**Solar park mowing robot: product brief**

**Who needs it, and why**
- Companies that run and maintain solar parks. Grass shades the lower panels, and ride-on mowers can't get under the rows.
- They want a battery-electric robot that mows between and under the rows unattended, and that can take other tools later.

**Volume and maker**
- 40 machines a year.
- The maker is a general metalworking firm: machining, fabrication, sheet metal, assembly and painting. Outside suppliers offer castings, forgings, mouldings, extrusions, plating, electronics and catalogue drive parts.

**Size and mass**
- While mowing, at most 620 mm high.
- Running straight, at most 1,600 mm wide over everything.
- At most 3,300 mm long, to fit the service trailer.
- At most 550 kg.

**Work**
- Cut at least 1,200 mm wide.
- Cutting height about 100 mm, adjustable by at least 10 mm either way.
- Mow at 3.5 km/h when nobody is near.
- Run 6 hours on a charge.
- Work on wet grass on slopes up to 8 degrees.
- Lift the whole mower at least 120 mm off the ground for travel and docking.
- The mower comes off so that another tool can go on.

**Site**
- The parks' docks are fixed. They charge without contact at 3 kW, from a ground pad to a receiver under the machine's tail.
- Rain, dust and wet clippings, with air up to 35 °C.

**People**
- Walkers and technicians may step into a lane at any time. The machine must stop before it hurts them.
- Stop and speed functions to ISO 13849-1, PL d.
- Two people can push a dead machine out from under the panels, without tools.

# The design

**What the lane and the slope ask**

I budget 440 kg, but check loads at 500 kg, because such budgets grow. On 10 degrees, a little beyond the brief, the slope pulls with 500 x 9.81 x sin 10 = 850 N. Rolling on soft grass, taken as a tenth of the weight, adds 490 N. The drives must therefore push with about 1,340 N.

The mower is estimated at 115 kg, plus 20 kg of wet grass. The other hard limits are 620 mm of height and 6 hours of work.

**Mower in front, not under the belly**

A belly mower would make the shortest machine. But the blade motors' caps reach 328 mm above the ground. A battery pack 250 mm high, its cover and mounts, the electronics plate and a 50 mm computer on top of them come to 657 mm, before any lid. That misses 620 mm.

In front, the deck cuts grass before the tyres flatten it, and it can be exchanged. The hull then holds the battery low, and its lid lies at 525 mm. The lidar's dome makes the top, at 550 mm.

Two driven wheels stand at the front of the hull and two casters swivel 1,180 mm behind. Four fixed driven wheels would grip better, but scrub the turf at every turn.

**Three blades**

One blade for a 1,200 mm cut needs a deck at least that long, against 820 mm here. The machine would grow from 2,940 to over 3,300 mm. Three 460 mm blades stand 430 mm apart across the machine, with the middle one 210 mm further back. Their paths overlap by about 30 mm, while the tips pass about 20 mm apart. The cut is 2 x (430 + 230) = 1,320 mm, which covers the tyres' tracks.

Each blade has its own 1 kW motor, so there are no belts to clog. Tips run at 3.14 x 0.46 x 50 = 72 m/s. Two bent baffles therefore shut the blades in from wall to wall, reaching 28 mm below the cutting edge in front and 5 mm behind. Ribs carry the motor seats to both baffles.

The shell is 3 mm mild steel, folded, welded and hot-dip galvanised, since clippings keep it wet.

**Following the ground**

Holding the deck with the actuator would load its screw all day and copy every pitch of the hull. Instead the tool frame stands on one 200 mm gauge wheel, and the actuator's pin floats in a slot with 110 mm of travel. The wheel swivels in the bay ahead of the middle blade, so a turn doesn't drag it sideways. It carries 135 x 9.81 x 0.68 / 0.93 = 970 N.

The deck hangs under the frame on four M16 bolts. Their nuts set the cut from 120 down to 80 mm.

To lift, the actuator needs 135 x 9.81 x 0.68 = 900 Nm at the pivots. Its shortest lever is 0.20 m, so it pulls 4.5 kN of its 10 kN. The screw locks itself. The pivot lugs are tabbed into the front wall and welded round the floor's bend, so thrust reaches the floor and doesn't flex the 3 mm wall.

**Wheel drives**

Each wheel needs 1,340 / 2 x 0.23 = 154 Nm. A 1.2 kW motor gives 3.8 Nm, and through 60:1 at 90 per cent that is 205 Nm. Peaks of 400 Nm stay under the gearbox's 450. At 50 rpm the 460 mm tyre runs 4.3 km/h, and I limit it to 4.

The wheel's load must not reach the gearbox. The shaft runs in two 32008 tapered rollers in a turned housing, and the planet carrier floats on the shaft's end. The housing's flange bolts to a 9.5 mm plate behind the hull wall.

The 7 Nm brake holds 420 Nm at the wheel, against 98 Nm on 10 degrees. A pull handle frees both brakes through Bowden cables. It latches, but on 10 degrees the slope's 850 N beats 490 N of rolling, so the machine would run away. A grip at the tail that brakes when let go must replace it. It needs a recess, because the rear contact edge reaches only 22 mm behind the tail wall, and a grip that stood out further would touch a person first.

**A welded hull for 40 a year**

Forty machines don't repay moulds or dies. Most pieces are laser-cut, bent and welded, and the round ones turned. The floor, sloping tail and front wall are one 3 mm S355 sheet with three bends, which leaves no seam along the floor's front and rear edges. The lid and hatches are aluminium, since people lift them.

**Energy and heat**

Sixteen iron-phosphate cells hold 51.2 V x 314 Ah = 16.1 kWh. At an estimated mean of 2,380 W they last 16.1 x 0.9 / 2.38 = 6.1 hours with a tenth left in them. Cells of 280 Ah, sold in the same case size, would stop at 14.3 x 0.9 / 2.38 = 5.4. The sixteen weigh 90 kg and stand 600 mm behind the drive axle, where they help to balance the lifted mower.

A filter fan moves 105 m3/h past the electronics. An estimated 330 W warms that air by 330 / (0.029 x 1.15 x 1,005) = 10 K, so it leaves at about 45 °C on the hottest day.

**People in the lane**

The robot runs at 4 km/h only while a PL d radar sees nobody in the lane within 4 m of the bumper. Otherwise it creeps at 1.0 km/h. From 1.2 km/h I estimate a stop within 78 mm of the foam bumper's 100 mm of crush, and a margin of 22 mm is thin. From 1.0 km/h it needs at most 78 / 1.2 = 65 mm. A safety relay reads the bumper, contact edges, stop buttons, tilt switch and wheel encoders. The computer can slow or stop the machine, but cannot reset the relay.

The blades run only with the gauge wheel loaded, the deck low and the actuator run out.

**Leads, assembly and service**

Leads to the mower end in keyed plugs on the front wall. The actuator's battery feed has a plug size of its own. Three pins and six plugs free the mower.

Each wheel drive is built on the bench, slides in from outside and is held by six M10 screws. The battery is closed under its cover before it is lowered in, and the electronics plate follows as one tested unit. The price is that the lid and that plate must come out before the battery can.

**Check against the brief**

- Height 620 mm: met while mowing, at 550. Fully lifted, the bumper reaches about 820, so lifting belongs in the open.
- Width 1,600 mm: met running straight, at about 1,410 over the skirts' screw heads. In a tight turn a caster can swing out to 845 from the middle line.
- Length 3,300 mm: met, 2,940.
- Mass 550 kg: not shown. The budget is 440 kg, but a rough tally comes nearer 500, so the pieces must be added up from the model and the machine weighed.
- Cut 1,200 mm: met, 1,320. About 40 mm on each side, under the deck's edge, stays uncut.
- Cutting height: met, 80 to 120 mm. At 80 the steel skirts run only 18 mm above the ground, so rough parks need the upper settings.
- 3.5 km/h: met, 4, with the radar clear.
- 6 hours: not shown. The estimated mean gives 6.1 with a tenth left in the cells, which is too close for an estimate. In heavy growth the blades alone can draw 3 kW, and at a steady 3 kW the charge lasts 16.1 x 0.9 / 3 = 4.8 hours, so the mean draw must be measured.
- Slope of 8 degrees: torque met. The tilt switch stops the robot at 10. Grip on wet grass is to be tested.
- Mower 120 mm clear: met, 148 at its rear edge in the lowest setting.
- Tool change: met, since three pins and six plugs free the mower, and the pivots and sockets stay for the next tool.
- Dock: the receiver hangs 63 mm above the ground. Power transfer is to be tested.
- Rain, dust and 35 °C: to be tested.
- Safe stopping and PL d: to be validated. The bumper's margin of 35 mm rests on an estimated stop. From 4 km/h the stop takes about 0.9 m, so anyone who steps in from the side closer than about 0.8 m is hit too hard for the foam's 0.1 m of crush. This stays open: the radar's field must also cover the lane's sides, or the speed must drop.
- Pushing by two people: not met, since the latched brake release can let the machine run away on a slope. The push itself is to be tested, since the gearboxes turn with the wheels. Up 8 degrees it takes at least (490 + 680) / 2 = 585 N from each person, more than they can keep up, so the buyer must confirm a level or downhill way out, or accept a winch and a point for it, though the brief rules out tools.

**Next steps**

The model that follows still has the latching brake handle. All three steps hold up its release.

1. Measure the stop from 1.0 and 4 km/h, and work out how far to each side the radar must see.
2. Redraw the brake release: work out the grip's recess, its cables' way past the battery and the force on the hand.
3. Measure the mean draw over whole working days, and run the cells down in heavy growth. Above a mean of 16.1 x 0.9 / 6 = 2.4 kW they are too small.

design.py (build123d, millimetres) builds the pieces and their assembly, and ends with product, the parts list, where each made piece names the folder of its shop programs. Its other words: bodies: what moves as one, the first standing still; joins: how the copies of a body hold; joints: a tree, each at 0 in the pose drawn; stops: copies that meet at the end of a range; loops: pins that close a linkage; couples: gears, screws, belts and cables; rolls: how it runs on the floor; cables: drawn only; order: each copy with the way it comes from, and how far; show: about six seconds of the product at work; along: threaded on before the wire is fixed; yearly: how many are made in a year; spec: the ratings, loads, sizes and flows of such a product; drives: what moves each axis; tools: tool points with their payload; unit: two parts of one bought reducer or screw. Part 1 of 5:

FILE: design.py
"""Autonomous electric tool carrier with a rotary front deck, for mowing solar parks.

x points to the robot's right and y forward; the origin is on the ground under the drive axle.
"""
import math

from build123d import *


# ---------------------------------------------------------------- sizes
T1, T15, T2, T23, T3, T5, T6, T8, T10, T13 = 1, 1.52, 1.9, 2.28, 3.04, 4.76, 6.35, 7.94, 9.53, 12.7  # sheet gauges
HULL_BEND, SHEET_BEND, THIN_BEND, PLATE_BEND, FORK_BEND = 6.5, 4, 2, 5.5, 12  # inside radii
CLEAR = {3: 3.4, 4: 4.5, 5: 5.5, 6: 6.6, 8: 9, 10: 11, 12: 13.5, 16: 17.5, 20: 20.5, 22: 22.5}  # ISO 273 and panel holes
PITCH = {3: 0.5, 4: 0.7, 5: 0.8, 6: 1, 8: 1.25, 10: 1.5, 12: 1.75, 16: 2}
GROMMET_HOLE, CLINCH_HOLE, SLOT_PLAY = 20, 8.7, 0.2

# Lid
LID_TOP, LID_HALF, LID_REAR, LID_FRONT = 525, 650, -1250, 230
LID_LIP, LID_REAR_LIP = 42, 68
LID_UNDER = LID_TOP - T3
LID_GAP, LID_FOAM = 4, 6  # seals are drawn at their free size; this one is squeezed by a third
LID_STUDS = [(s * x, y) for x, y in ((110, 145), (320, 145), (412, -170), (480, -330), (612, -600), (480, -870), (230, -870), (198, -1150)) for s in (-1, 1)]
LID_STUD_HOLE = 7.5  # in the top frame, under nuts with a flange of 14.2
LIDAR_Y, LIDAR_TOP, LIDAR_HEIGHT, LIDAR_NECK = -5, 550, 60, 52
LIDAR_GAP, LIDAR_FOAM = 3, 4.5
LIDAR_STUDS = [(s * 60, 0) for s in (-1, 1)]
LIDAR_SCREWS = [(s * 24, t * 18) for s in (-1, 1) for t in (-1, 1)]
MOBILE_Y, START_Y, VENT_Y = -516, -924, -1020
COVER_HALF, COVER_REAR = 110, -715
COVER_FRONT = -415
GNSS_X, GNSS_Y, GNSS_LEAD = 598, -1188, 24
CAMERA_Z, CAMERA_SCREW_Z, CAMERA_SCREW = 507, 503, 22.5
CAMERA_LEAD_Z, CAMERA_ELBOW = 498, 6  # the lead leaves sideways behind the lip and comes off with the lid
RADAR, RADAR_AT, RADAR_SCREW = (110, 36, 28), (-130, 502), 40  # on the front lip, beside the camera
EDGE_Z, EDGE_FRONT, EDGE_REAR, EDGE_BOX, EDGE_DEPTH = 499, 76, -1030, 92, 15
EDGE_SCREWS = [EDGE_FRONT - 40, (EDGE_FRONT + EDGE_REAR) / 2, EDGE_REAR + 40]
EDGE_LEAD_Y = EDGE_REAR - EDGE_BOX / 2
REAR_EDGE_Z, REAR_EDGE_HALF, REAR_EDGE_SCREW, REAR_EDGE_LEAD = 470, 597, 610, 596

# Hull
FLOOR, KNEE, TAIL_KNEE, TAIL_SLOPE = 75, 270, 295, 30
FLOOR_TOP = FLOOR + T3
HULL_TOP = LID_UNDER - LID_GAP - T3
TAIL_Y, TAIL_HALF = -1240, 173
NOSE_Y, NOSE_HALF = 120, 390
CHEEK_Y = 215
BAY_Y, BAY_HALF, BAY_LONG, BAY_FOOT, BAY_LEDGE = -600, 590, 245, 217, 5
KEEL_LINE = [(TAIL_Y, HULL_TOP), (TAIL_Y, TAIL_KNEE), (TAIL_Y + (TAIL_KNEE - FLOOR) * math.tan(math.radians(TAIL_SLOPE)), FLOOR), (NOSE_Y, FLOOR), (NOSE_Y, HULL_TOP)]
BAY_LINE = [(BAY_FOOT, FLOOR_TOP), (BAY_LONG, KNEE), (BAY_LONG, HULL_TOP)]
WINDOW_WIDE, WINDOW_LOW, WINDOW_HIGH = 480, 330, 500  # cable way through each bulkhead
TAIL_WINDOW = 280
LOW_WINDOW, LOW_WINDOW_AT = (330, 125), (185, 95)  # two in the front bulkhead, measured up its slope
HATCH_WIDE, HATCH_HIGH, HATCH_Z, HATCH_LAP, HATCH_GAP, HATCH_FOAM = 410, 235, 203, 32, 3, 4
HATCH_KNOBS = [(s * 190, HATCH_Z + t * 86) for s in (-1, 1) for t in (-1, 1)] + [(0, HATCH_Z + t * 103) for t in (-1, 1)]
STOP_AT, STOP_DISC = (-120, 398), 1.5
HANDLE_ROD, HANDLE_SPAN, HANDLE_OUT, HANDLE_BEND, HANDLE_AT = 12, 290, 40, 20, (-15, 360)
WING_LOW, WING_HIGH, TIE_HOLE, TIE_AT = 333, 423, 24, (208, 368)
WING_KNEE = 350  # the side wing's and its lug's lower corner, which the swivelling tyre passes
WING_BOLTS = [(-890, 364), (-936, 367)]
SHELF_TOP = WING_HIGH + T10
BEAM_WIDE, BEAM_HIGH, BEAM_WALL, BEAM_HALF = 40, 60, 3, 470
FRONT_BEAM_Z, FRONT_BEAM_HALF = 452, NOSE_HALF - T3
TABS, TAB_LONG = (150, 350), 40  # heights at which pivot lugs and anchor ribs key into the front wall
LUG_HEEL = 5  # the pivot lugs reach this far under the keel's bend
BLADE_PORTS = [(-190, 400), (-142, 400), (190, 400)]  # sockets in the front wall
NOSE_PORTS = {"bumper 1": (-102, 400), "bumper 2": (-64, 400), "lift signal": (150, 400), "deck switch": (150, 358), "gauge switch": (112, 358), "front camera": (-64, 494), "radar": (-200, 494)}
LIFT_PORT, WARNING_AT, WARNING_DEEP = (112, 400), (-70, 352), 36  # the actuator's feed, and the start warning
TAIL_PORTS = {"antenna": (-1090, 478), "rear": (-1050, 478), "side": (-1010, 478)}  # sockets in each spine wall
POWER_PLUG, SIGNAL_PLUG = (20, 23, 14, 28, 70), (16, 12, 10, 14.5, 42)  # panel thread, coupling thread and its length, plug's diameter and length
LIFT_PLUG = (20, 17, 10, 21, 55)  # a size of its own, so that the battery's voltage fits no other port
SOCKET_FLANGE, SOCKET_BACK = 4, 16
FAN, FAN_AT = (204, 177, 94, 75), (-1010, 345)  # frame, cut-out, screws from the middle, depth; in the right spine wall
FILTER, FILTER_AT, FILTER_FRAME = (148, 125, 67, 20), [(s * 125, 250) for s in (-1, 1)], 5  # the same for the outlets in the front wall
RELEASE_AT, RELEASE_LONG = (535, 440), 45  # the brakes' release handle, behind the right tyre
RAIL_X, RAIL_LONG, RAIL_WIDE, RAIL_BOLT = 331, 400, 25, 170
COIL_Y, COIL_THICK, COIL_LEAD, COIL_NECK = -965, 12, 114, 13
GAP_PAD, GAP_PAD_SET = 1.5, 1.2  # seals the coil's screw holes and cools the rectifier into the floor
COIL_SCREWS = [(s * 85, t * 80) for s in (-1, 1) for t in (-1, 1)]
IMU_Y = -170

# Drive wheels; along each axle, sizes count outward from the robot's middle
AXLE_Z, TRACK_HALF, TYRE_WIDE, LUGS = 230, 530, 240, 11
RIM_SEAT, RIM_DISC = 540, 4
WHEEL_STUDS, WHEEL_PCD, WHEEL_PILOT = 5, 112, 67  # 5 x 112 rim with a centre bore of 67
DRIVE_FACE = NOSE_HALF - T3 - T10
DRIVE_PLATE_REAR, DRIVE_PLATE_TOP, GUSSET_WIDE = -122, 345, 110
GEAR_FACE, GEAR_D, DRIVE_PILOT, PILOT_LONG, DRIVE_BOLTS, DRIVE_PCD = 377, 160, 100, 8, 6, 135  # the gearbox's output flange, on the gearmotor's own scale
GEAR_SHIFT = NOSE_HALF - GEAR_FACE  # that flange lies flush in the hull's wall, against the bearing housing
DRIVE_FLANGE, UNIT_D, UNIT_PCD = 402, 210, 188  # the housing's flange, which holds the whole drive in the wall
WHEEL_BEARING, WHEEL_CONES = (40, 68, 19), (405, 498)  # ISO 355 32008 and the back faces of its two cones
WHEEL_SEAL, WHEEL_SEAL_AT = (50, 68, 8), 502
HUB_FROM, HUB_TO, HUB_FLANGE, HUB_BORE, DRIVE_END, LOCK_THREAD = 518, 566, 18, 36, 32, 386
SHAFT_WASHER, NUT_WASHER = 3, 4  # hardened, under the M35 and the M25 locknuts
KEY_TIGHT = 0.02  # keyseats are P9
WHEEL_KEY, WHEEL_KEYS = (10, 8, 40, 5), ((362, DRIVE_END), (542, HUB_BORE))  # DIN 6885 width, height, length and seat depth
GEAR_RATIO, MOTOR_FACE, BRAKE_FACE, ENCODER_FACE, MOTOR_PCD = 60, 225, 105, 65, 130
MOTOR_SHAFT, DRIVE_SHAFT, COUPLING_SCREW, SHAFT_SCREW = 18.98, DRIVE_END - 0.02, 254, 342  # keyed sliding fits and their set screws

# Casters, about the kingpin, with z from the ground
KINGPIN_Y, TRAIL, CASTER_Z, CASTER_WIDE, TREAD_BLOCKS = -1180, 130, 185, 150, 40
FORK_TOP, FORK_HALF, FORK_LEG, FORK_BOLT = 380, 100, 45, 27.5
FORK_INNER = FORK_HALF - T10
KING_BEARING, KING_CONES = (30, 62, 17.25), (419, 484)  # ISO 355 30206 and the back faces of its two cones
KING_SEAL, KING_SEAL_AT = (40, 62, 7), 409
KING_FLANGE, KING_TOP, KING_BODY, KING_PCD, KING_SPIGOT = 408, 510, 76, 100, 29.9
CASTER_BEARING, CASTER_HUB, AXLE_FLANGE = (25, 52, 15), 45, 10  # 6205
AXLE_PLAY = 0.75  # each flange slides in this far to enter the fork, which is welded over a gauge block; its bolts then draw it to the leg

# Lift and deck, as they stand when the deck is level
PIVOT_Y, PIVOT_Z, LIFT, LIFT_RANGE = 170, 190, 4.5, (-10, 25)
ARM_X, ARM_TOP = 250, 307
BOSS_D, BOSS_LONG, PIVOT_PIN, BUSH_D, BUSH_FLANGE, KEEPER = 44, 40, 20, 24, 2, 21
LUG_GAP = BOSS_LONG + 2 * BUSH_FLANGE + 2  # the play takes up both weldments' tolerance
LUG_X = [s * ARM_X + t * (LUG_GAP + T8) / 2 for s in (-1, 1) for t in (-1, 1)]
SWITCH_R, SWITCH_ANGLE, SWITCH_GAP, SWITCH_LONG = 80, 75, 2, 60  # the deck switch, about the pivot
VANE_R, VANE_ROOT, VANE_REAR, CUT_OUT = 94, 45, 93, 6  # the arm's vane is half off that switch at this many degrees of lift, and clear of it 4.3 later
ANCHOR, ROD_EYE, EYE_WIDE, EYE_PIN, FLOAT = (145, 412), (540, 330), 30, 12, 110
ACTUATOR_SHUT, STROKE = 305, 135  # from eye to eye, and the travel between its ends: 25 degrees up to 10 down
FLOAT_ANGLE = math.degrees(math.atan2(ROD_EYE[1] - ANCHOR[1], ROD_EYE[0] - ANCHOR[0]))
CROSS_BEAM, CROSS_WALL, CROSS_Y, CROSS_Z = 60, 3, 595, 250
DECK_TOP, DECK_HALF, DECK_REAR, DECK_FRONT = 210, 700, 440, 1260
DECK_UNDER = DECK_TOP - T3
DECK_SIDE, DECK_NOSE, DECK_TAIL = 148, 100, 37
SKIRT_LOW, SKIRT_SEAM, SKIRT_RETURN = 58, 796, 80
FRONT_SKIRT_BOLTS = [(y, z) for y in (938, 1067, 1196) for z in (85, 173)] + [(814, z) for z in (80, 127, 174)]
REAR_SKIRT_BOLTS = [(y, z) for y in (491, 620, 749) for z in (85, 173)]
RETURN_BOLT = (662, 184)
TUBE, TUBE_WALL, TUBE_Y, TUBE_HALF, TUBE_ACCESS, TUBE_BOLTS = 35, 2, 520, 588, 15, (-380, -190, 190, 380)
RIB_Y, RIB_TOP, RIB_HALF, RIB_FOOT = 1230, 280, 640, 45
RIB_BOLTS = [(s * x, RIB_Y - 22) for x in (200, 400, 600) for s in (-1, 1)]
OPTION_BOLTS = [(s * x, y) for s in (-1, 1) for x, y in ((625, 955), (625, 1130), (525, 1035))]  # they close the holes that take a post mower
OUT_REAR, OUT_FRONT, OUT_LOW, OUT_LIP, OUT_TOP, OUT_END, OUT_RISE = 656, 820, 235, 265, 300, 640, (370, 295)
OUT_HOLE = (400, 263)
# The deck hangs under the tool frame on four long bolts, heads down, and nothing else. It is drawn in its top setting, which cuts at 120;
# their nuts let it down, level, to 80. The gauge caster belongs to the frame, and needs no setting
HANGER_X, HANGER_Y, HANGER_LONG, LET_DOWN = 618, 700, 140, 40
FRONT_HANGER, FRONT_HANGER_LONG, LUG_LOW, FRAME_PLAY = (175, 1085), 100, 240, 1.5
HANGER_NUT, HANGER_WASHER = 10, (17, 39, 4)  # the locknuts' height, and a DIN 6796 conical washer as pressed flat
BUMPER_BOLTS, BUMPER_Z, BUMPER_HIGH, BUMPER_DEEP, BUMPER_SPACE = (-526, -175, 175, 526), 246, 104, 155, 52
BUMPER_LEAD, BUMPER_LEAD_Z = -655, -12
BUMPER_SLOT, BUMPER_SLOT_AT = (150, 16), (330, 32)
BUMPER_Y = RIB_Y + T3 + BUMPER_SPACE + T5
SPINDLES = [(-430, 945), (0, 735), (430, 945)]
CAP_D, CAP_HIGH, SPINDLE_PILOT, SPINDLE_PCD = 135, 118, 70, 100
SEAT_WIDE, SEAT_LONG, DECK_RIB_HIGH = 140, 120, 40  # each motor seat lies between two ribs
BLADE_D, BLADE_Z, BLADE_THICK, BLADE_DOWEL, BLADE_HUB, BLADE_FLANGE = 460, 125, 5, 31, 48, 12
DOWEL_SEAT = 7.98  # reamed N7 for the ISO 2338 m6 dowels, which hang in the hub by their fit alone
BLADE_SHAFT, BLADE_KEY = 25, (8, 7, 32, 4)  # DIN 6885 width, height, length and seat depth
# Two baffles run from side wall to side wall and shut the blades in; they reach 28 and 5 below the cutting edge
BAFFLE_R, BAFFLE_FLAT, BAFFLE_HIGH, REAR_BAFFLE_HIGH, BAFFLE_END = 245, 100, 115, 92, 620
DECK_INNER = DECK_HALF - 2 * T3

# The gauge caster carries the tool frame in the bay ahead of the middle blade; about its stem, with z from the ground as it stands loaded
GAUGE_Y, GAUGE_TRAIL, GAUGE_D, GAUGE_WIDE, GAUGE_GAP = 1143, 45, 200, 72, 80
GAUGE_Z, GAUGE_CROWN, CROWN_LONG, GAUGE_SEAT = GAUGE_D / 2, GAUGE_D + 10, 64, 225
GAUGE_DROP = 12  # off the ground, the stem slides down this far, and its cap leaves the gauge switch
GAUGE_BUSH, GAUGE_BOSS_D, GAUGE_BOSS_LONG = (25, 30, 20, 35, 2.5), 40, 60  # bore, seat, length, flange and its thickness
GAUGE_BEAM, GAUGE_BEAM_Z = (60, 30, 3), 247
GAUGE_BOSS_Z = GAUGE_SEAT + GAUGE_BUSH[4]
GAUGE_CAP, GAUGE_CAP_HIGH, GAUGE_CAP_SEAT = GAUGE_BOSS_Z + GAUGE_BOSS_LONG + GAUGE_BUSH[4] + GAUGE_DROP, 12, 4
GAUGE_SWITCH_Z, GAUGE_BRACKET_X = GAUGE_CAP + GAUGE_CAP_HIGH / 2, 52
GAUGE_NOTCH, RIB_NOTCH = 135, GAUGE_D + LET_DOWN + 5  # the shell and the front rib clear its swing by 11 at the lowest cut

# Battery, about the middle of its bay, with z from the top of the tray's floor
CELL, CELL_ROW, CELLS, TERMINAL, TERMINAL_HIGH = (72, 174, 204), 93.5, 8, 61.5, 3
PAD, PAD_SET = 3, 2.2  # the foam between the cells, free and as clamped; it takes up 0.5 of swelling a cell
CELL_PITCH = CELL[0] + PAD_SET
CELL_X = [(k - (CELLS - 1) / 2) * CELL_PITCH for k in range(CELLS)]
STACK_HALF = (CELLS * CELL_PITCH + PAD_SET) / 2
POLE_Z = T1 + CELL[2] + TERMINAL_HIGH
TRAY_HALF, TRAY_WIDE, TRAY_HIGH = 355, 414, 235
END_WIDE, END_HIGH, END_FLANGE = 406, 250, 55
SLEEVE, SLEEVE_LONG, STACK_PLAY, TIE_LONG = 12, 2 * STACK_HALF, 2, 630  # the stack's length may be off by twice the play
FLANK_RODS = [(s * 2 * CELL_ROW, z) for s in (-1, 1) for z in (45, 175)] + [(0, 150)]  # their sleeves locate both rows
TIE_RODS = FLANK_RODS + [(s * 123, T1 + CELL[2] + SLEEVE / 2 + 0.5) for s in (-1, 1)]  # and these two hold the cells down
LEAD_Z, CELL_STUD, BOW_HALF, BOW_HIGH = POLE_Z + 7, 12, 16, 12
GEAR_Z, GEAR_STEP, FUSE_AT = 80, 100, (76, 179)
ISOLATOR_AT, ISOLATOR_DEEP, KNOB_TRAVEL = (-490, 330), 58, 10  # in the front bulkhead, with its knob outside, behind the left tyre
MOUNT_Y, MOUNT_HIGH, COVER_THICK, DRIVER_HOLE = 70, 20, 3, 20
BATTERY_Z = FLOOR_TOP + T13 + T15

# Electronics
PLATE_LONG, PLATE_WIDE = 800, 400
PLATE_Z = BATTERY_Z + END_HIGH + COVER_THICK + MOUNT_HIGH
FOOT = 4
RELAY_PORTS = ["contactor 1", "contactor 2", "left stop", "supply", "left edge", "left blade", "rear edge", "radar", "middle blade", "start", "gauge switch", "bumper 1", "right edge", "deck switch",
               "bumper 2", "computer", "lift", "left encoder", "tilt", "radio", "right encoder", "right stop", "release", "right blade", "board", "traction"]
UNITS = {  # length, width, height, sockets, places on the plate
    "Distribution block": (160, 70, 40, 12, [(-305, 0)]),
    "Traction controller": (200, 130, 45, 10, [(0, 125)]),
    "Blade controller": (120, 80, 36, 6, [(-320, 145), (-180, 145), (180, 145)]),
    "Converter 24 V": (130, 80, 40, 4, [(-315, -145)]),
    "Converter 12 V": (130, 80, 40, 2, [(-170, -145)]),
    "Safety relay": (180, 90, 45, len(RELAY_PORTS), [(-124, 0)]),
    "Tilt switch": (80, 50, 22, 1, [(175, -10)]),
    "Computer": (180, 116, 50, 10, [(295, -140)]),
    "Satellite receiver": (100, 60, 25, 4, [(110, -160)]),
    "Modem": (100, 70, 28, 2, [(-20, -160)]),
    "Radio receiver": (100, 60, 25, 3, [(325, 145)]),
}
IMU, BMS, RECTIFIER = (80, 50, 22, 1), (2 * GEAR_STEP + 14, 100, 28, 4), (200, 200, 80, 2)
SWITCHGEAR, FUSE_HOLDER, POLE_STUD, POLE_SPAN = (98, 66, 62), (110, 36, 24), 16, 24
BOARD_LONG, BOARD_WIDE, BOARD_THICK, BOARD_CORNER, BOARD_AT, STANDOFF = 130, 80, 1.6, 3, (40, -20), 16
BOARD_HOLES = [(s * (BOARD_LONG / 2 - 5), t * (BOARD_WIDE / 2 - 5)) for s in (-1, 1) for t in (-1, 1)] + [(0, t * 22) for t in (-1, 1)]
BOARD_PLUGS = {"supply": (-42, -32), "warning": (-21, -32), "relay": (0, -32), "computer": (21, -32), "battery": (42, -32),
               "left brake": (-42, 32), "right brake": (-21, 32), "precharge": (0, 32), "traction": (21, 32), "lift": (42, 32)}


def circle(count, pcd, start=0):
    return [(pcd / 2 * math.cos(a), pcd / 2 * math.sin(a)) for a in (math.radians(start + k * 360 / count) for k in range(count))]


def polar(radius, angle, centre=(0, 0)):
    return centre[0] + radius * math.cos(math.radians(angle)), centre[1] + radius * math.sin(math.radians(angle))


def square(half):
    return [(s * half, t * half) for s in (-1, 1) for t in (-1, 1)]


def stepped(start, *steps, edge=1, bore=False):
    """A turned contour as (diameter, z), from (diameter, end) steps; every outside corner has a lead-in chamfer."""
    less, points = 2 * edge * (1 if bore else -1), []
    for k, (d, end) in enumerate(steps):
        proud = [not 0 <= n < len(steps) or (steps[n][0] - d) * less > 0 for n in (k - 1, k + 1)]
        points += [(d + less, start), (d, start + edge)] if proud[0] else [(d, start)]
        points += [(d, end - edge), (d + less, end)] if proud[1] else [(d, end)]
        start = end
    return [p for p, q in zip(points, [None] + points) if p != q]


# Turned contours. Bearing seats are k5 to m5 on shafts and N7 in bores, but the kingpin's upper cone slides
HOUSING_OUTSIDE = stepped(NOSE_HALF - PILOT_LONG, (DRIVE_PILOT - 0.02, NOSE_HALF), (UNIT_D, DRIVE_FLANGE), (84, 512))
HOUSING_BORE = stepped(NOSE_HALF - PILOT_LONG, (67.98, WHEEL_CONES[0] + WHEEL_BEARING[2]), (61, WHEEL_CONES[1] - WHEEL_BEARING[2]), (67.98, 512), bore=True)
SHAFT_OUTSIDE = stepped(338, (DRIVE_SHAFT, LOCK_THREAD), (35, WHEEL_CONES[0] + 1), (40.02, WHEEL_CONES[1]), (WHEEL_SEAL[0], HUB_FROM), (HUB_BORE - 0.03, HUB_TO - 1), (25, 584), edge=0.8)
SHAFT_RELIEFS = [(32.6, WHEEL_CONES[0] - 2, WHEEL_CONES[0] + 1), (22.6, HUB_TO - 1, HUB_TO + 2)]
HUB_OUTSIDE = stepped(504, (97, RIM_SEAT - HUB_FLANGE), (142, RIM_SEAT), (WHEEL_PILOT - 0.2, HUB_TO))
HUB_INSIDE = stepped(504, (87, HUB_FROM), (HUB_BORE, HUB_TO), bore=True)
KINGPIN_OUTSIDE = stepped(FORK_TOP - 15, (KING_SPIGOT, FORK_TOP), (KING_SEAL[0], KING_CONES[0]), (30.02, KING_CONES[1] - 1), (25, 502))
KINGPIN_SLIDE = (29.97, KING_CONES[0] + KING_BEARING[2] + 1, KING_CONES[1] - 1)  # g6 above the lower cone's seat
KINGPIN_RELIEFS = [(22.6, KING_CONES[1] - 1, KING_CONES[1] + 2)]
KING_OUTSIDE = stepped(KING_FLANGE, (120, WING_HIGH), (KING_BODY - 0.1, KING_TOP))
KING_BORE = stepped(KING_FLANGE, (61.98, KING_CONES[0] + KING_BEARING[2]), (55, KING_CONES[1] - KING_BEARING[2]), (61.98, KING_TOP), bore=True)
AXLE_SEAT = CASTER_HUB - CASTER_BEARING[2]
AXLE_END = FORK_INNER - 2 * AXLE_PLAY
AXLE_OUTSIDE = stepped(-AXLE_END, (25.01, -AXLE_SEAT), (31, AXLE_SEAT), (25.01, AXLE_END), edge=0.5)
FLANGE_D, FLANGE_LONG, FLANGE_LEAD = 96, FORK_INNER - CASTER_HUB - AXLE_PLAY, 2
FLANGE_OUTSIDE = [(FLANGE_D - 2 * FLANGE_LEAD, 0), (FLANGE_D, FLANGE_LEAD)] + stepped(0, (FLANGE_D, AXLE_FLANGE), (33, FLANGE_LONG), edge=0.5)[2:]
FLANGE_BORE = stepped(0, (25.06, FLANGE_LONG), edge=0.5, bore=True)
BOSS_OUTSIDE = stepped(-BOSS_LONG / 2, (BOSS_D, BOSS_LONG / 2))
BOSS_BORE = stepped(-BOSS_LONG / 2, (BUSH_D, BOSS_LONG / 2), edge=0.5, bore=True)
PIVOT_OUTSIDE = stepped(-LUG_GAP - 2 * T8 - 3, (PIVOT_PIN - 0.05, 0), (58, 6))
EYE_GRIP = EYE_WIDE + 1 + 2 * T6
EYE_OUTSIDE = stepped(-EYE_GRIP - 6, (EYE_PIN - 0.05, 0), (20, 4), edge=0.5)
EYE_GROOVES = [(9, -EYE_GRIP - 2, -EYE_GRIP - 0.7)]  # for a DIN 6799 clip
BLADE_HUB_OUTSIDE = stepped(0, (84, BLADE_FLANGE), (46, BLADE_HUB))
BLADE_HUB_BORE = stepped(0, (BLADE_SHAFT, BLADE_HUB), edge=0.5, bore=True)
SLEEVE_OUTSIDE, SLEEVE_BORE = stepped(0, (19.9, GAUGE_GAP), edge=0.5), [(12.5, 0), (12.5, GAUGE_GAP)]
STEM_SPIGOT, STEM_TOP, STEM_THREAD, STEM_DRILL = 24.9, GAUGE_CAP + GAUGE_CAP_SEAT, 20, (6.8, 24)
STEM_OUTSIDE = stepped(GAUGE_CROWN, (STEM_SPIGOT, GAUGE_CROWN + T10), (38, GAUGE_SEAT), (GAUGE_BUSH[0] - 0.08, STEM_TOP), edge=0.5)
GAUGE_BOSS_OUTSIDE = stepped(0, (GAUGE_BOSS_D - 0.2, GAUGE_BOSS_LONG))
GAUGE_BOSS_BORE = stepped(0, (GAUGE_BUSH[1], GAUGE_BOSS_LONG), edge=0.5, bore=True)
GAUGE_CAP_OUTSIDE = stepped(0, (GAUGE_BOSS_D, GAUGE_CAP_HIGH), edge=0.5)
GAUGE_CAP_BORE = stepped(0, (GAUGE_BUSH[0], GAUGE_CAP_SEAT), edge=0.5, bore=True)[:2] + [(GAUGE_BUSH[0], GAUGE_CAP_SEAT), (CLEAR[8], GAUGE_CAP_SEAT), (CLEAR[8], GAUGE_CAP_HIGH)]
SPACER_OUTSIDE, SPACER_BORE = stepped(0, (30, BUMPER_SPACE), edge=0.5), [(CLEAR[8], 0), (CLEAR[8], BUMPER_SPACE)]

DRIVE_HOLES = circle(DRIVE_BOLTS, DRIVE_PCD)
UNIT_HOLES = circle(DRIVE_BOLTS, UNIT_PCD, 30)
STUD_HOLES = circle(WHEEL_STUDS, WHEEL_PCD)
MOTOR_HOLES = circle(4, MOTOR_PCD, 45)
KING_HOLES = circle(4, KING_PCD, 45)
SPINDLE_HOLES = circle(4, SPINDLE_PCD, 45)
FORK_HOLES = [(s * FORK_BOLT, s * FORK_BOLT) for s in (-1, 1)]
DOWEL_HOLES = [(s * BLADE_DOWEL, 0) for s in (-1, 1)]
SWITCH_AT = polar(SWITCH_R, SWITCH_ANGLE)
HANGER_HOLES = [(s * x, y) for x, y in ((HANGER_X, HANGER_Y), FRONT_HANGER) for s in (-1, 1)]


# ---------------------------------------------------------------- sketches and features
def outline(*corners):
    """A sketch through corners (x, y) or (x, y, radius)."""
    with BuildSketch() as sketch:
        Polygon(*[c[:2] for c in corners], align=None)
        for x, y, radius in (c for c in corners if len(c) > 2):
            fillet(sketch.vertices().sort_by_distance((x, y, 0))[0], radius)
    return sketch.sketch


def both_sides(*corners):
    """A sketch that is symmetric about its y axis, from the corners of its right half."""
    return outline(*corners, *[(-c[0], *c[1:]) for c in reversed(corners)])


def panel(x0, x1, y0, y1, radius=None):
    return outline(*[(x, y, radius) if radius else (x, y) for x, y in ((x0, y0), (x1, y0), (x1, y1), (x0, y1))])


def discs(d, points=((0, 0),)):
    with BuildSketch() as sketch:
        with Locations(*points):
            Circle(d / 2)
    return sketch.sketch


def slots(length, width, points=((0, 0),), angle=0):
    with BuildSketch() as sketch:
        with Locations(*points):
            SlotOverall(length, width, rotation=angle)
    return sketch.sketch


def hexagon(flats):
    with BuildSketch() as sketch:
        RegularPolygon(flats / 2, 6, major_radius=False)
    return sketch.sketch


def beside(line, t):
    """The line that runs t to the left of this one."""
    normals = [Vector(a[1] - b[1], b[0] - a[0]).normalized() for a, b in zip(line, line[1:])]
    moved = [Vector(*p) + (m + n) * t / (1 + m.dot(n)) for p, m, n in zip(line, normals[:1] + normals, normals + normals[-1:])]
    return [(p.X, p.Y) for p in moved]


def bent(line, t, radius):
    """The section of a bent sheet that lies to the left of line."""
    near, far = list(line), beside(line, t)
    for k, (a, b, c) in enumerate(zip(line, line[1:], line[2:]), 1):
        left = (b[0] - a[0]) * (c[1] - b[1]) > (b[1] - a[1]) * (c[0] - b[0])
        near[k], far[k] = (*b, radius + t * left), (*far[k], radius + t * (not left))
    return outline(*near, *reversed(far))


def pad(sketch, start, end, plane=Plane.XY, mode=Mode.ADD):
    """Extrudes the sketch on plane, from start to end along its normal."""
    extrude(plane.offset(start) * sketch, end - start, dir=plane.z_dir, mode=mode)


def cut(sketch, start, end, plane=Plane.XY):
    pad(sketch, start, end, plane, Mode.SUBTRACT)


def trim(sketch, start, end, plane=Plane.XY):
    pad(sketch, start, end, plane, Mode.INTERSECT)


def spin(*corners, mode=Mode.ADD):
    """Revolves corners (radius, z) about z."""
    revolve(Plane.XZ * outline(*corners), Axis.Z, mode=mode)


def turned(outside, bore=None, grooves=()):
    inside = bore or [(0, outside[0][1]), (0, outside[-1][1])]
    spin(*[(d / 2, z) for d, z in outside + inside[::-1]])
    for d, z0, z1 in grooves:
        spin((d / 2, z0), (d, z0), (d, z1), (d / 2, z1), mode=Mode.SUBTRACT)


def keyway(width, reach, start, end):
    cut(panel(0, reach, -width / 2, width / 2), start, end)


def pan(half, rear, front, side_lip, rear_lip, front_lip, rear_short=0):
    """A top at z = 0 with four lips folded down; the end lips close the relieved corners."""
    relief, gap = T3 + SHEET_BEND + 2, 0.5
    pad(bent([(half, -side_lip), (half, 0), (-half, 0), (-half, -side_lip)], T3, SHEET_BEND), relief - front, -rear - relief, Plane.XZ)
    pad(bent([(front, -front_lip), (front, 0), (rear, 0), (rear, -rear_lip)], T3, SHEET_BEND), relief - half, half - relief, Plane.YZ)
    for x in (-half, half - T3):
        pad(panel(rear + T3 + gap, front - T3 - gap, -side_lip, -relief), x, x + T3, Plane.YZ)
    pad(panel(rear_short - half, half - rear_short, -rear_lip, -relief), -rear - T3, -rear, Plane.XZ)
    pad(panel(-half, half, -front_lip, -relief), -front, T3 - front, Plane.XZ)


def box_tube(wide, high, wall, half):
    pad(panel(-wide / 2, wide / 2, -high / 2, high / 2, 2 * wall), -half, half, Plane.YZ)
    cut(panel(wall - wide / 2, wide / 2 - wall, wall - high / 2, high / 2 - wall, wall), -half, half, Plane.YZ)


def unit_holes(length, width):
    return [(s * (length / 2 - 7), t * (width / 2 - 8)) for s in (-1, 1) for t in (-1, 1)]


def ear_holes(length):
    return [(s * (length / 2 - 7), 0) for s in (-1, 1)]


def socket_grid(count):
    rows = min(count, 2) if count <= 12 else 3
    return rows, math.ceil(count / rows)


def unit_sockets(length, width, count):
    rows, columns = socket_grid(count)
    return [((k // rows - (columns - 1) / 2) * (length - 36) / columns, (k % rows - (rows - 1) / 2) * width / rows) for k in range(count)]


def open_slot(width, reach, centre=(0, 0)):
    """A U that opens toward y, from the centre of its round end."""
    (x, y), half = centre, width / 2
    with BuildSketch() as sketch:
        with BuildLine():
            Polyline((x + half, y), (x + half, y + reach), (x - half, y + reach), (x - half, y))
            CenterArc(centre, half, 180, 180)
        make_face()
    return sketch.sketch


def filter_holes(size, centre):
    """The cut-out and screw holes for a filter fan or an outlet filter."""
    with BuildSketch() as sketch:
        with Locations(centre):
            RectangleRounded(size[1], size[1], 10)
            with Locations(*square(size[2])):
                Circle(CLEAR[5] / 2)
    return sketch.sketch


def tabs(y, z, t):
    """On a plate of thickness t that stands on the front wall; y and z: that wall's face and the ground, in the plate's outline."""
    for height in TABS:
        pad(panel(y - T3, y, z + height - TAB_LONG / 2, z + height + TAB_LONG / 2), 0, t)


# ---------------------------------------------------------------- hull
def make_keel():
    """Floor, sloping tail and front wall in one sheet."""
    with BuildPart() as part:
        pad(bent(KEEL_LINE, T3, HULL_BEND), -BAY_HALF, BAY_HALF, Plane.YZ)
        rear, front, nose = BAY_Y - BAY_FOOT - BAY_LEDGE, BAY_Y + BAY_FOOT + BAY_LEDGE, NOSE_HALF - T3
        trim(both_sides((TAIL_HALF, TAIL_Y - 1), (TAIL_HALF, rear), (BAY_HALF, rear), (BAY_HALF, front), (nose, front), (nose, NOSE_Y + 1)), 0, LID_TOP)
        front_wall = (-NOSE_Y, T3 - NOSE_Y, Plane.XZ)
        cut(discs(CLEAR[20], BLADE_PORTS + [LIFT_PORT]), *front_wall)
        cut(discs(CLEAR[22], [WARNING_AT]), *front_wall)
        cut(discs(SIGNAL_PLUG[0] + 0.5, NOSE_PORTS.values()), *front_wall)
        for centre in FILTER_AT:
            cut(filter_holes(FILTER, centre), *front_wall)
        for x, t in [(x, T8) for x in LUG_X] + [(s * (EYE_GRIP - T6) / 2, T6) for s in (-1, 1)]:
            wide, long = (t + SLOT_PLAY) / 2, (TAB_LONG + SLOT_PLAY) / 2
            for z in TABS:
                cut(panel(x - wide, x + wide, z - long, z + long), *front_wall)
        cut(discs(CLEAR[6], [(x, COIL_Y + y) for x, y in COIL_SCREWS]), FLOOR, FLOOR_TOP)
        cut(discs(GROMMET_HOLE, [(COIL_LEAD, COIL_Y)]), FLOOR, FLOOR_TOP)
    return part.part


def window_outline(wide, less=0):
    return panel(less - wide / 2, wide / 2 - less, WINDOW_LOW + less, WINDOW_HIGH - less, 30 - less)


def bulkhead(window):
    pad(bent(BAY_LINE, T23, HULL_BEND), T3 - BAY_HALF, BAY_HALF - T3, Plane.YZ)
    cut(window_outline(window), -BAY_LONG, T23 - BAY_LONG, Plane.XZ)


def make_bulkhead():
    (wide, high), (x, up) = LOW_WINDOW, LOW_WINDOW_AT
    slope = Plane((0, *BAY_LINE[0]), (1, 0, 0), (0, FLOOR_TOP - KNEE, BAY_LONG - BAY_FOOT))
    with BuildPart() as part:
        bulkhead(WINDOW_WIDE)
        for middle in (-x, x):
            cut(panel(middle - wide / 2, middle + wide / 2, up - high / 2, up + high / 2, 30), -1, T23 + 1, slope)
        wall, (length, width, _), (u, v) = (-BAY_LONG, T23 - BAY_LONG, Plane.XZ), SWITCHGEAR, ISOLATOR_AT
        cut(discs(CLEAR[20], [RELEASE_AT]), *wall)
        cut(panel(u - length / 2 + 14.5, u + length / 2 - 14.5, v - width / 2 - 0.5, v + width / 2 + 0.5, 6), *wall)
        cut(discs(CLEAR[4], [(u + ear, v) for ear, _ in ear_holes(length)]), *wall)
    return part.part


def make_rear_bulkhead():
    with BuildPart() as part:
        bulkhead(TAIL_WINDOW)
    return part.part


def hatch_outline(less=0):
    return panel(less - HATCH_WIDE / 2, HATCH_WIDE / 2 - less, HATCH_Z - HATCH_HIGH / 2 + less, HATCH_Z + HATCH_HIGH / 2 - less, 22)


def make_side_plate():
    with BuildPart() as part:
        pad(both_sides(*BAY_LINE), -T3, 0)
        cut(hatch_outline(HATCH_LAP), -T3, 0)
        cut(discs(CLINCH_HOLE, HATCH_KNOBS), -T3, 0)
        cut(discs(CLEAR[22], [STOP_AT]), -T3, 0)  # IEC 60947-5-1 panel hole
    return part.part


def make_hatch():
    with BuildPart() as part:
        pad(hatch_outline(), 0, T3)
        cut(discs(CLEAR[6] + 0.4, HATCH_KNOBS), 0, T3)
    return part.part


def make_hatch_gasket():
    with BuildPart() as part:
        pad(hatch_outline(2), 0, HATCH_FOAM)
        cut(hatch_outline(HATCH_LAP), 0, HATCH_FOAM)
        cut(discs(CLEAR[6] + 0.4, HATCH_KNOBS), 0, HATCH_FOAM)
    return part.part


def make_handle():
    half = HANDLE_SPAN / 2
    with BuildPart() as part:
        with BuildLine(Plane.XZ) as path:
            FilletPolyline((-half, 0), (-half, HANDLE_OUT), (half, HANDLE_OUT), (half, 0), radius=HANDLE_BEND)
        sweep(discs(HANDLE_ROD, [(-half, 0)]), path.line)
    return part.part


def make_spine_wall(fan=False):
    top, knee, foot = beside(KEEL_LINE, T3)[:3]
    beam = top[0] + T5 - T3 + BEAM_WIDE + 0.3
    with BuildPart() as part:
        pad(outline(top, (*knee, HULL_BEND), (*foot, HULL_BEND), *[(BAY_Y - y, z) for y, z in BAY_LINE]), 0, T23)
        cut(outline((TAIL_Y, SHELF_TOP), (beam, SHELF_TOP, 2 * BEAM_WALL), (beam, SHELF_TOP + BEAM_HIGH + 0.3, 2 * BEAM_WALL), (TAIL_Y, SHELF_TOP + BEAM_HIGH + 0.3)), 0, T23)
        cut(discs(SIGNAL_PLUG[0] + 0.5, TAIL_PORTS.values()), 0, T23)
        if fan:
            cut(filter_holes(FAN, FAN_AT), 0, T23)
    return part.part


def make_fan_wall():  # the right spine wall
    return make_spine_wall(fan=True)


def drive_holes(screw, t):
    """The gearmotor passes in through the large hole."""
    cut(discs(GEAR_D + 0.6, [(0, AXLE_Z)]), 0, t)
    cut(discs(screw, [(y, AXLE_Z + z) for y, z in UNIT_HOLES]), 0, t)


def make_nose_wall():
    ledge = BAY_Y + BAY_FOOT + BAY_LEDGE
    with BuildPart() as part:
        pad(outline((ledge, FLOOR_TOP), (ledge, FLOOR), (NOSE_Y + 8, FLOOR, 18), (NOSE_Y + 8, 320, 40), (CHEEK_Y, 420, 40), (CHEEK_Y, HULL_TOP), *[(BAY_Y + y, z) for y, z in BAY_LINE[::-1]]), 0, T3)
        drive_holes(CLEAR[10], T3)
    return part.part


def make_drive_plate():
    with BuildPart() as part:
        pad(outline((DRIVE_PLATE_REAR, FLOOR_TOP), (NOSE_Y - T3, FLOOR_TOP, HULL_BEND), (NOSE_Y - T3, DRIVE_PLATE_TOP), (DRIVE_PLATE_REAR, DRIVE_PLATE_TOP, 10)), 0, T10)
        drive_holes(10, T10)
    return part.part


def make_drive_gusset():
    high = DRIVE_PLATE_TOP - FLOOR_TOP - 20
    with BuildPart() as part:
        pad(outline((0, 0), (GUSSET_WIDE, 0), (GUSSET_WIDE, 15), (15, high), (0, high)), -T5 / 2, T5 / 2)
    return part.part


def rim_outline(less):
    """The hull's plan, less this much all round."""
    rear, front = BAY_Y - BAY_LONG + less, BAY_Y + BAY_LONG - less
    return both_sides((TAIL_HALF - less, TAIL_Y + max(less, 2), 8), (TAIL_HALF - less, rear, 8), (BAY_HALF - max(less, 2), rear, 8), (BAY_HALF - max(less, 2), front, 8), (NOSE_HALF - less, front, 8), (NOSE_HALF - less, NOSE_Y - less, 8))


def make_top_frame():  # the lid gasket's seat
    out = 40
    rear, front = BAY_Y - BAY_LONG - out, BAY_Y + BAY_LONG + out
    with BuildPart() as part:
        pad(both_sides((TAIL_HALF + out, TAIL_Y, 5), (TAIL_HALF + out, rear, 10), (BAY_HALF + out, rear, 5), (BAY_HALF + out, front, 5), (NOSE_HALF + out, front, 10), (NOSE_HALF + out, NOSE_Y + out, 5)), 0, T3)
        cut(rim_outline(22), 0, T3)
        cut(discs(LID_STUD_HOLE, LID_STUDS), 0, T3)
    return part.part


def make_lid_gasket():
    with BuildPart() as part:
        pad(rim_outline(-4), 0, LID_FOAM)
        cut(rim_outline(18), 0, LID_FOAM)
    return part.part


def make_rear_beam():
    with BuildPart() as part:
        box_tube(BEAM_WIDE, BEAM_HIGH, BEAM_WALL, BEAM_HALF)
    return part.part


def make_front_beam():  # carries the actuator's pull and the arms' thrust to the nose walls
    with BuildPart() as part:
        box_tube(BEAM_HIGH, BEAM_WIDE, BEAM_WALL, FRONT_BEAM_HALF)
    return part.part


def make_sensor_pad():  # takes the inertial sensor's screws, so that the floor stays shut
    with BuildPart() as part:
        pad(panel(-IMU[0] / 2 - 5, IMU[0] / 2 + 5, -IMU[1] / 2 - 5, IMU[1] / 2 + 5, 5), 0, T5)
        cut(discs(4, unit_holes(*IMU[:2])), 0, T5)
    return part.part


def make_rear_wing():
    with BuildPart() as part:
        pad(outline((TAIL_HALF, HULL_TOP), (TAIL_HALF, WING_LOW), (233, WING_LOW, 15), (393, WING_HIGH, 15), (BAY_HALF, WING_HIGH), (BAY_HALF, HULL_TOP)), -T5 / 2, T5 / 2)
        cut(discs(TIE_HOLE, [TIE_AT]), -T5 / 2, T5 / 2)
    return part.part


def make_side_wing():
    root = BAY_Y - BAY_LONG - 6
    with BuildPart() as part:
        pad(outline((root, HULL_TOP), (root, WING_LOW + 3), (-942, WING_KNEE, 15), (-1064, WING_HIGH, 15), (TAIL_Y + T5, WING_HIGH), (TAIL_Y + T5, HULL_TOP)), 0, T5)
        cut(discs(CLEAR[10], WING_BOLTS), 0, T5)
        cut(open_slot(GROMMET_HOLE, HULL_TOP - EDGE_Z, (EDGE_LEAD_Y, EDGE_Z)), 0, T5)  # the lid's leads lift out of it
    return part.part


def make_wing_lug():
    root = BAY_Y - BAY_LONG
    with BuildPart() as part:
        pad(outline((root, WING_LOW + 8), (-940, WING_KNEE, 8), (-956, WING_LOW + 30, 8), (-956, WING_HIGH - 25, 8), (root, WING_HIGH + 40)), 0, T10)
        cut(discs(10, WING_BOLTS), 0, T10)
    return part.part


def make_caster_shelf():
    near, far = BAY_HALF - T5 - TRACK_HALF, 115
    with BuildPart() as part:
        pad(outline((near, -near), (near, far), (-20, far, 10), (-far, 20, 10), (-far, -near)), 0, T10)
        cut(discs(KING_BODY + 0.2), 0, T10)
        cut(discs(8, KING_HOLES), 0, T10)
    return part.part


def make_battery_rail():
    with BuildPart() as part:
        pad(panel(-RAIL_WIDE / 2, RAIL_WIDE / 2, -RAIL_LONG / 2, RAIL_LONG / 2, 5), 0, T13)
        cut(discs(8, [(0, s * RAIL_BOLT) for s in (-1, 1)]), 0, T13)
    return part.part


def make_pivot_lug():  # tabs place it, and the pin holes of all four are reamed in line after welding
    """Its heel is welded round the keel's bend, so that the arm's thrust goes into the floor and doesn't flex the front wall."""
    wall, foot = NOSE_Y - PIVOT_Y, FLOOR - PIVOT_Z
    with BuildPart() as part:
        pad(outline((wall, foot + LUG_HEEL), (wall - LUG_HEEL, foot), (wall + 12, foot), (30, -24, 25), (42, SWITCH_R + 5, 25), (wall + 12, FRONT_BEAM_Z - PIVOT_Z), (wall, FRONT_BEAM_Z - PIVOT_Z)), 0, T8)
        tabs(wall, -PIVOT_Z, T8)
        cut(discs(PIVOT_PIN), 0, T8)
        cut(discs(6, [(-KEEPER, 0)]), 0, T8)
        cut(discs(12.5, [SWITCH_AT]), 0, T8)
    return part.part


def make_anchor_rib():
    y, z = ANCHOR
    with BuildPart() as part:
        pad(outline((NOSE_Y, 110), (NOSE_Y + 12, 110), (y + 12, z - 70), (y + 22, z - 16, 15), (y + 22, z + 16, 15), (y + 6, HULL_TOP), (NOSE_Y, HULL_TOP)), 0, T6)
        tabs(NOSE_Y, 0, T6)
        cut(discs(EYE_PIN + 0.25, [ANCHOR]), 0, T6)
    return part.part

# ---------------------------------------------------------------- lid
def make_lid():
    with BuildPart() as part:
        pan(LID_HALF, LID_REAR, LID_FRONT, LID_LIP, LID_REAR_LIP, LID_LIP)
        cut(discs(6, LID_STUDS + [(x, LIDAR_Y + y) for x, y in LIDAR_STUDS]), -T3, 0)
        cut(discs(LIDAR_NECK + 0.5, [(0, LIDAR_Y)]), -T3, 0)
        cut(discs(CLEAR[20], [(0, y) for y in (MOBILE_Y, START_Y, VENT_Y)]), -T3, 0)
        cut(discs(8, [(s * (GNSS_X - GNSS_LEAD), GNSS_Y) for s in (-1, 1)]), -T3, 0)
        cut(discs(CLEAR[4], [(y, EDGE_Z - LID_TOP) for y in EDGE_SCREWS]), -LID_HALF, LID_HALF, Plane.YZ)
        cut(discs(8, [(EDGE_LEAD_Y, EDGE_Z - LID_TOP)]), -LID_HALF, LID_HALF, Plane.YZ)
        cut(discs(8, [(0, CAMERA_LEAD_Z - LID_TOP)]), -LID_FRONT, -LID_REAR, Plane.XZ)
        cut(discs(CLEAR[3], [(s * CAMERA_SCREW, CAMERA_SCREW_Z - LID_TOP) for s in (-1, 1)]), -LID_FRONT, -LID_REAR, Plane.XZ)
        cut(discs(CLEAR[4], [(RADAR_AT[0] + s * RADAR_SCREW, RADAR_AT[1] - LID_TOP) for s in (-1, 1)]), -LID_FRONT, T3 - LID_FRONT, Plane.XZ)
        cut(discs(8, [(RADAR_AT[0], CAMERA_LEAD_Z - LID_TOP)]), -LID_FRONT, T3 - LID_FRONT, Plane.XZ)
        cut(discs(CLEAR[5], [(s * REAR_EDGE_SCREW, REAR_EDGE_Z - LID_TOP) for s in (-1, 1)]), -LID_REAR - T3, -LID_REAR, Plane.XZ)
        cut(discs(6, [(REAR_EDGE_LEAD, REAR_EDGE_Z - LID_TOP)]), -LID_REAR - T3, -LID_REAR, Plane.XZ)
    return part.part


def make_lid_cover():
    """A thin doubler under the mobile antenna."""
    with BuildPart() as part:
        pad(panel(-COVER_HALF, COVER_HALF, COVER_REAR, COVER_FRONT, 10), 0, T15)
        cut(discs(CLEAR[20], [(0, MOBILE_Y)]), 0, T15)
    return part.part


def make_lidar_bracket():
    deep, half, wide = LID_UNDER - LIDAR_TOP + LIDAR_HEIGHT, 40, 66
    with BuildPart() as part:
        pad(bent([(74, 0), (half, 0), (half, -deep), (-half, -deep), (-half, 0), (-74, 0)], T2, THIN_BEND), -wide / 2, wide / 2, Plane.XZ)
        cut(discs(CLEAR[6], LIDAR_STUDS), -T2, 0)
        cut(discs(CLEAR[3], LIDAR_SCREWS), -deep - T2, -deep)
    return part.part


# ---------------------------------------------------------------- wheel drive
def make_bearing_housing():  # the gearbox sits on its pilot and turned face, and touches no welded plate
    with BuildPart() as part:
        turned(HOUSING_OUTSIDE, HOUSING_BORE)
        cut(discs(CLEAR[12], DRIVE_HOLES), NOSE_HALF, DRIVE_FLANGE)
        cut(discs(CLEAR[10], UNIT_HOLES), NOSE_HALF, DRIVE_FLANGE)
    return part.part


def make_wheel_shaft():
    wide, _, long, deep = WHEEL_KEY
    with BuildPart() as part:
        turned(SHAFT_OUTSIDE, grooves=SHAFT_RELIEFS)
        for z, d in WHEEL_KEYS:
            cut(slots(long, wide - KEY_TIGHT, [(0, z)], 90), d / 2 - deep, d, Plane.YZ)
    return part.part


WHEEL_KEYWAY = (WHEEL_KEY[0] + 0.04, HUB_BORE / 2 + 3.3)
BLADE_KEYWAY = (BLADE_KEY[0] + 0.04, BLADE_SHAFT / 2 + 3.3)


def make_wheel_hub():
    """Its skirt overlaps the bearing housing and keeps grass off the seal."""
    with BuildPart() as part:
        turned(HUB_OUTSIDE, HUB_INSIDE)
        keyway(*WHEEL_KEYWAY, HUB_FROM, HUB_TO)
        cut(discs(12, STUD_HOLES), HUB_FROM, RIM_SEAT)
    return part.part


# ---------------------------------------------------------------- caster
def make_fork_half(hand=1):  # a U this deep would strike the brake's ram, so two halves are butt-welded
    low, high, nose = CASTER_Z - 50, CASTER_Z + 43, -TRAIL - 54
    with BuildPart() as part:
        pad(bent([(FORK_HALF, low), (FORK_HALF, FORK_TOP), (0, FORK_TOP)], T10, FORK_BEND), -FORK_LEG, -nose, Plane.XZ)
        trim(outline((FORK_LEG, FORK_TOP + 1), (FORK_LEG, high - 3, 110), (-60, low, 70), (nose, low, 45), (nose, high, 45), (-FORK_LEG, high, 70), (-FORK_LEG, FORK_TOP + 1)), -FORK_HALF - 1, FORK_HALF + 1, Plane.YZ)
        cut(discs(KING_SPIGOT + 0.3), FORK_TOP - T10, FORK_TOP)
        cut(discs(20, [(-TRAIL, CASTER_Z)]), -FORK_HALF, FORK_HALF, Plane.YZ)
        cut(discs(CLEAR[8], [(y - TRAIL, z + CASTER_Z) for y, z in FORK_HOLES]), -FORK_HALF, FORK_HALF, Plane.YZ)
        if hand < 0:
            mirror(about=Plane.YZ, mode=Mode.REPLACE)
    return part.part


def make_left_fork_half():
    return make_fork_half(-1)


def make_fork_doubler():  # bridges the halves' seam and gives the kingpin a second seat
    half = FORK_INNER - FORK_BEND - 1.5
    with BuildPart() as part:
        pad(panel(-half, half, 10 - FORK_LEG, FORK_LEG - 10, 5), 0, T8)
        cut(discs(KING_SPIGOT + 0.3), 0, T8)
    return part.part


def make_kingpin():
    with BuildPart() as part:
        turned(KINGPIN_OUTSIDE, grooves=[KINGPIN_SLIDE, *KINGPIN_RELIEFS])
    return part.part


def make_kingpin_housing():
    with BuildPart() as part:
        turned(KING_OUTSIDE, KING_BORE)
        cut(discs(CLEAR[8], KING_HOLES), KING_FLANGE, WING_HIGH)
    return part.part


def make_caster_axle():
    with BuildPart() as part:
        turned(AXLE_OUTSIDE)
    return part.part


def make_axle_flange():
    with BuildPart() as part:
        turned(FLANGE_OUTSIDE, FLANGE_BORE)
        cut(discs(8, FORK_HOLES), 0, AXLE_FLANGE)
    return part.part


# ---------------------------------------------------------------- tool frame and deck
def make_lift_arm():
    low, eye, nose, pivot = DECK_TOP + T3, 40, RIB_Y - FRAME_PLAY, (PIVOT_Y, PIVOT_Z)
    vane = [(*polar(VANE_ROOT, SWITCH_ANGLE - CUT_OUT, pivot), 6), (*polar(VANE_R, SWITCH_ANGLE - CUT_OUT, pivot), 4), (*polar(VANE_R, VANE_REAR, pivot), 8)]
    with BuildPart() as part:
        pad(outline((PIVOT_Y - eye, PIVOT_Z - eye, 34), (PIVOT_Y + 60, PIVOT_Z - eye, 60), (DECK_REAR - 30, low, 40), (nose, low, SHEET_BEND), (nose, RIB_TOP - 14),
                    (1150, RIB_TOP - 14, 30), (1045, ARM_TOP, 40), (DECK_REAR, ARM_TOP, 80), *vane, (PIVOT_Y - eye, PIVOT_Z + 15, 34)), -T8 / 2, T8 / 2)
        cut(panel(TUBE_Y - TUBE / 2 - FRAME_PLAY, TUBE_Y + TUBE / 2 + FRAME_PLAY, DECK_TOP - 10, DECK_TOP + TUBE + FRAME_PLAY, 2 * TUBE_WALL), -T8 / 2, T8 / 2)
        cut(discs(BOSS_D + 0.2, [pivot]), -T8 / 2, T8 / 2)
        cut(discs(16, [(y, ARM_TOP - 24) for y in (810, 868)]), -T8 / 2, T8 / 2)  # for cable ties
        cut(discs(9, [(912, ARM_TOP - 28)]), -T8 / 2, T8 / 2)
    return part.part


def make_hanger_beam():  # ties the arms' front ends, and takes the gauge caster's boss and the front hangers' lugs
    with BuildPart() as part:
        box_tube(*GAUGE_BEAM, ARM_X - T8 / 2)
        cut(discs(GAUGE_BOSS_D), -GAUGE_BEAM[1] / 2, GAUGE_BEAM[1] / 2)
    return part.part


def make_hanger_lug():  # in the corner between that beam and an arm
    arm, beam, edge = ARM_X - T8 / 2 - FRONT_HANGER[0], GAUGE_Y - GAUGE_BEAM[0] / 2 - FRONT_HANGER[1], 25
    with BuildPart() as part:
        pad(outline((-edge, -edge, 15), (arm, -edge), (arm, beam), (-edge, beam)), -T5 / 2, T5 / 2)
        cut(discs(CLEAR[16]), -T5 / 2, T5 / 2)
    return part.part


def make_pivot_boss():
    with BuildPart() as part:
        turned(BOSS_OUTSIDE, BOSS_BORE)
    return part.part


def make_pivot_pin():  # a screw through its head keeps it from turning
    with BuildPart() as part:
        turned(PIVOT_OUTSIDE)
        cut(discs(CLEAR[6], [(-KEEPER, 0)]), 0, PIVOT_OUTSIDE[-1][1])
    return part.part


def make_actuator_pin():
    with BuildPart() as part:
        turned(EYE_OUTSIDE, grooves=EYE_GROOVES)
    return part.part


def make_cross_beam():
    with BuildPart() as part:
        box_tube(CROSS_BEAM, CROSS_BEAM, CROSS_WALL, ARM_X - T8 / 2)
    return part.part


def make_rear_tube():
    """Its screws clamp the lower wall, through holes in the upper one."""
    with BuildPart() as part:
        box_tube(TUBE, TUBE, TUBE_WALL, TUBE_HALF)
        cut(discs(CLEAR[8], [(x, 0) for x in TUBE_BOLTS]), -TUBE / 2, 0)
        cut(discs(TUBE_ACCESS, [(x, 0) for x in TUBE_BOLTS]), 0, TUBE / 2)
    return part.part


def make_lift_lug():  # with the rod run out, its slot lets the deck follow the ground from 10 degrees down to 19 up
    (y, z), (far, low), half = ROD_EYE, polar(FLOAT, FLOAT_ANGLE, ROD_EYE), CROSS_BEAM / 2 + SLOT_PLAY / 2
    with BuildPart() as part:
        pad(outline((CROSS_Y - half - 12, CROSS_Z), (CROSS_Y + half + 12, CROSS_Z), (far + 18, low - 18, 15), (far + 18, low + 18, 15), (y - 23, z + 27, 20), (y - 23, z - 12, 20)), 0, T6)
        cut(panel(CROSS_Y - half, CROSS_Y + half, CROSS_Z - half, CROSS_Z + CROSS_BEAM / 2, 2 * CROSS_WALL), 0, T6)
        cut(slots(FLOAT + EYE_PIN + 0.25, EYE_PIN + 0.25, [polar(FLOAT / 2, FLOAT_ANGLE, ROD_EYE)], FLOAT_ANGLE), 0, T6)
    return part.part
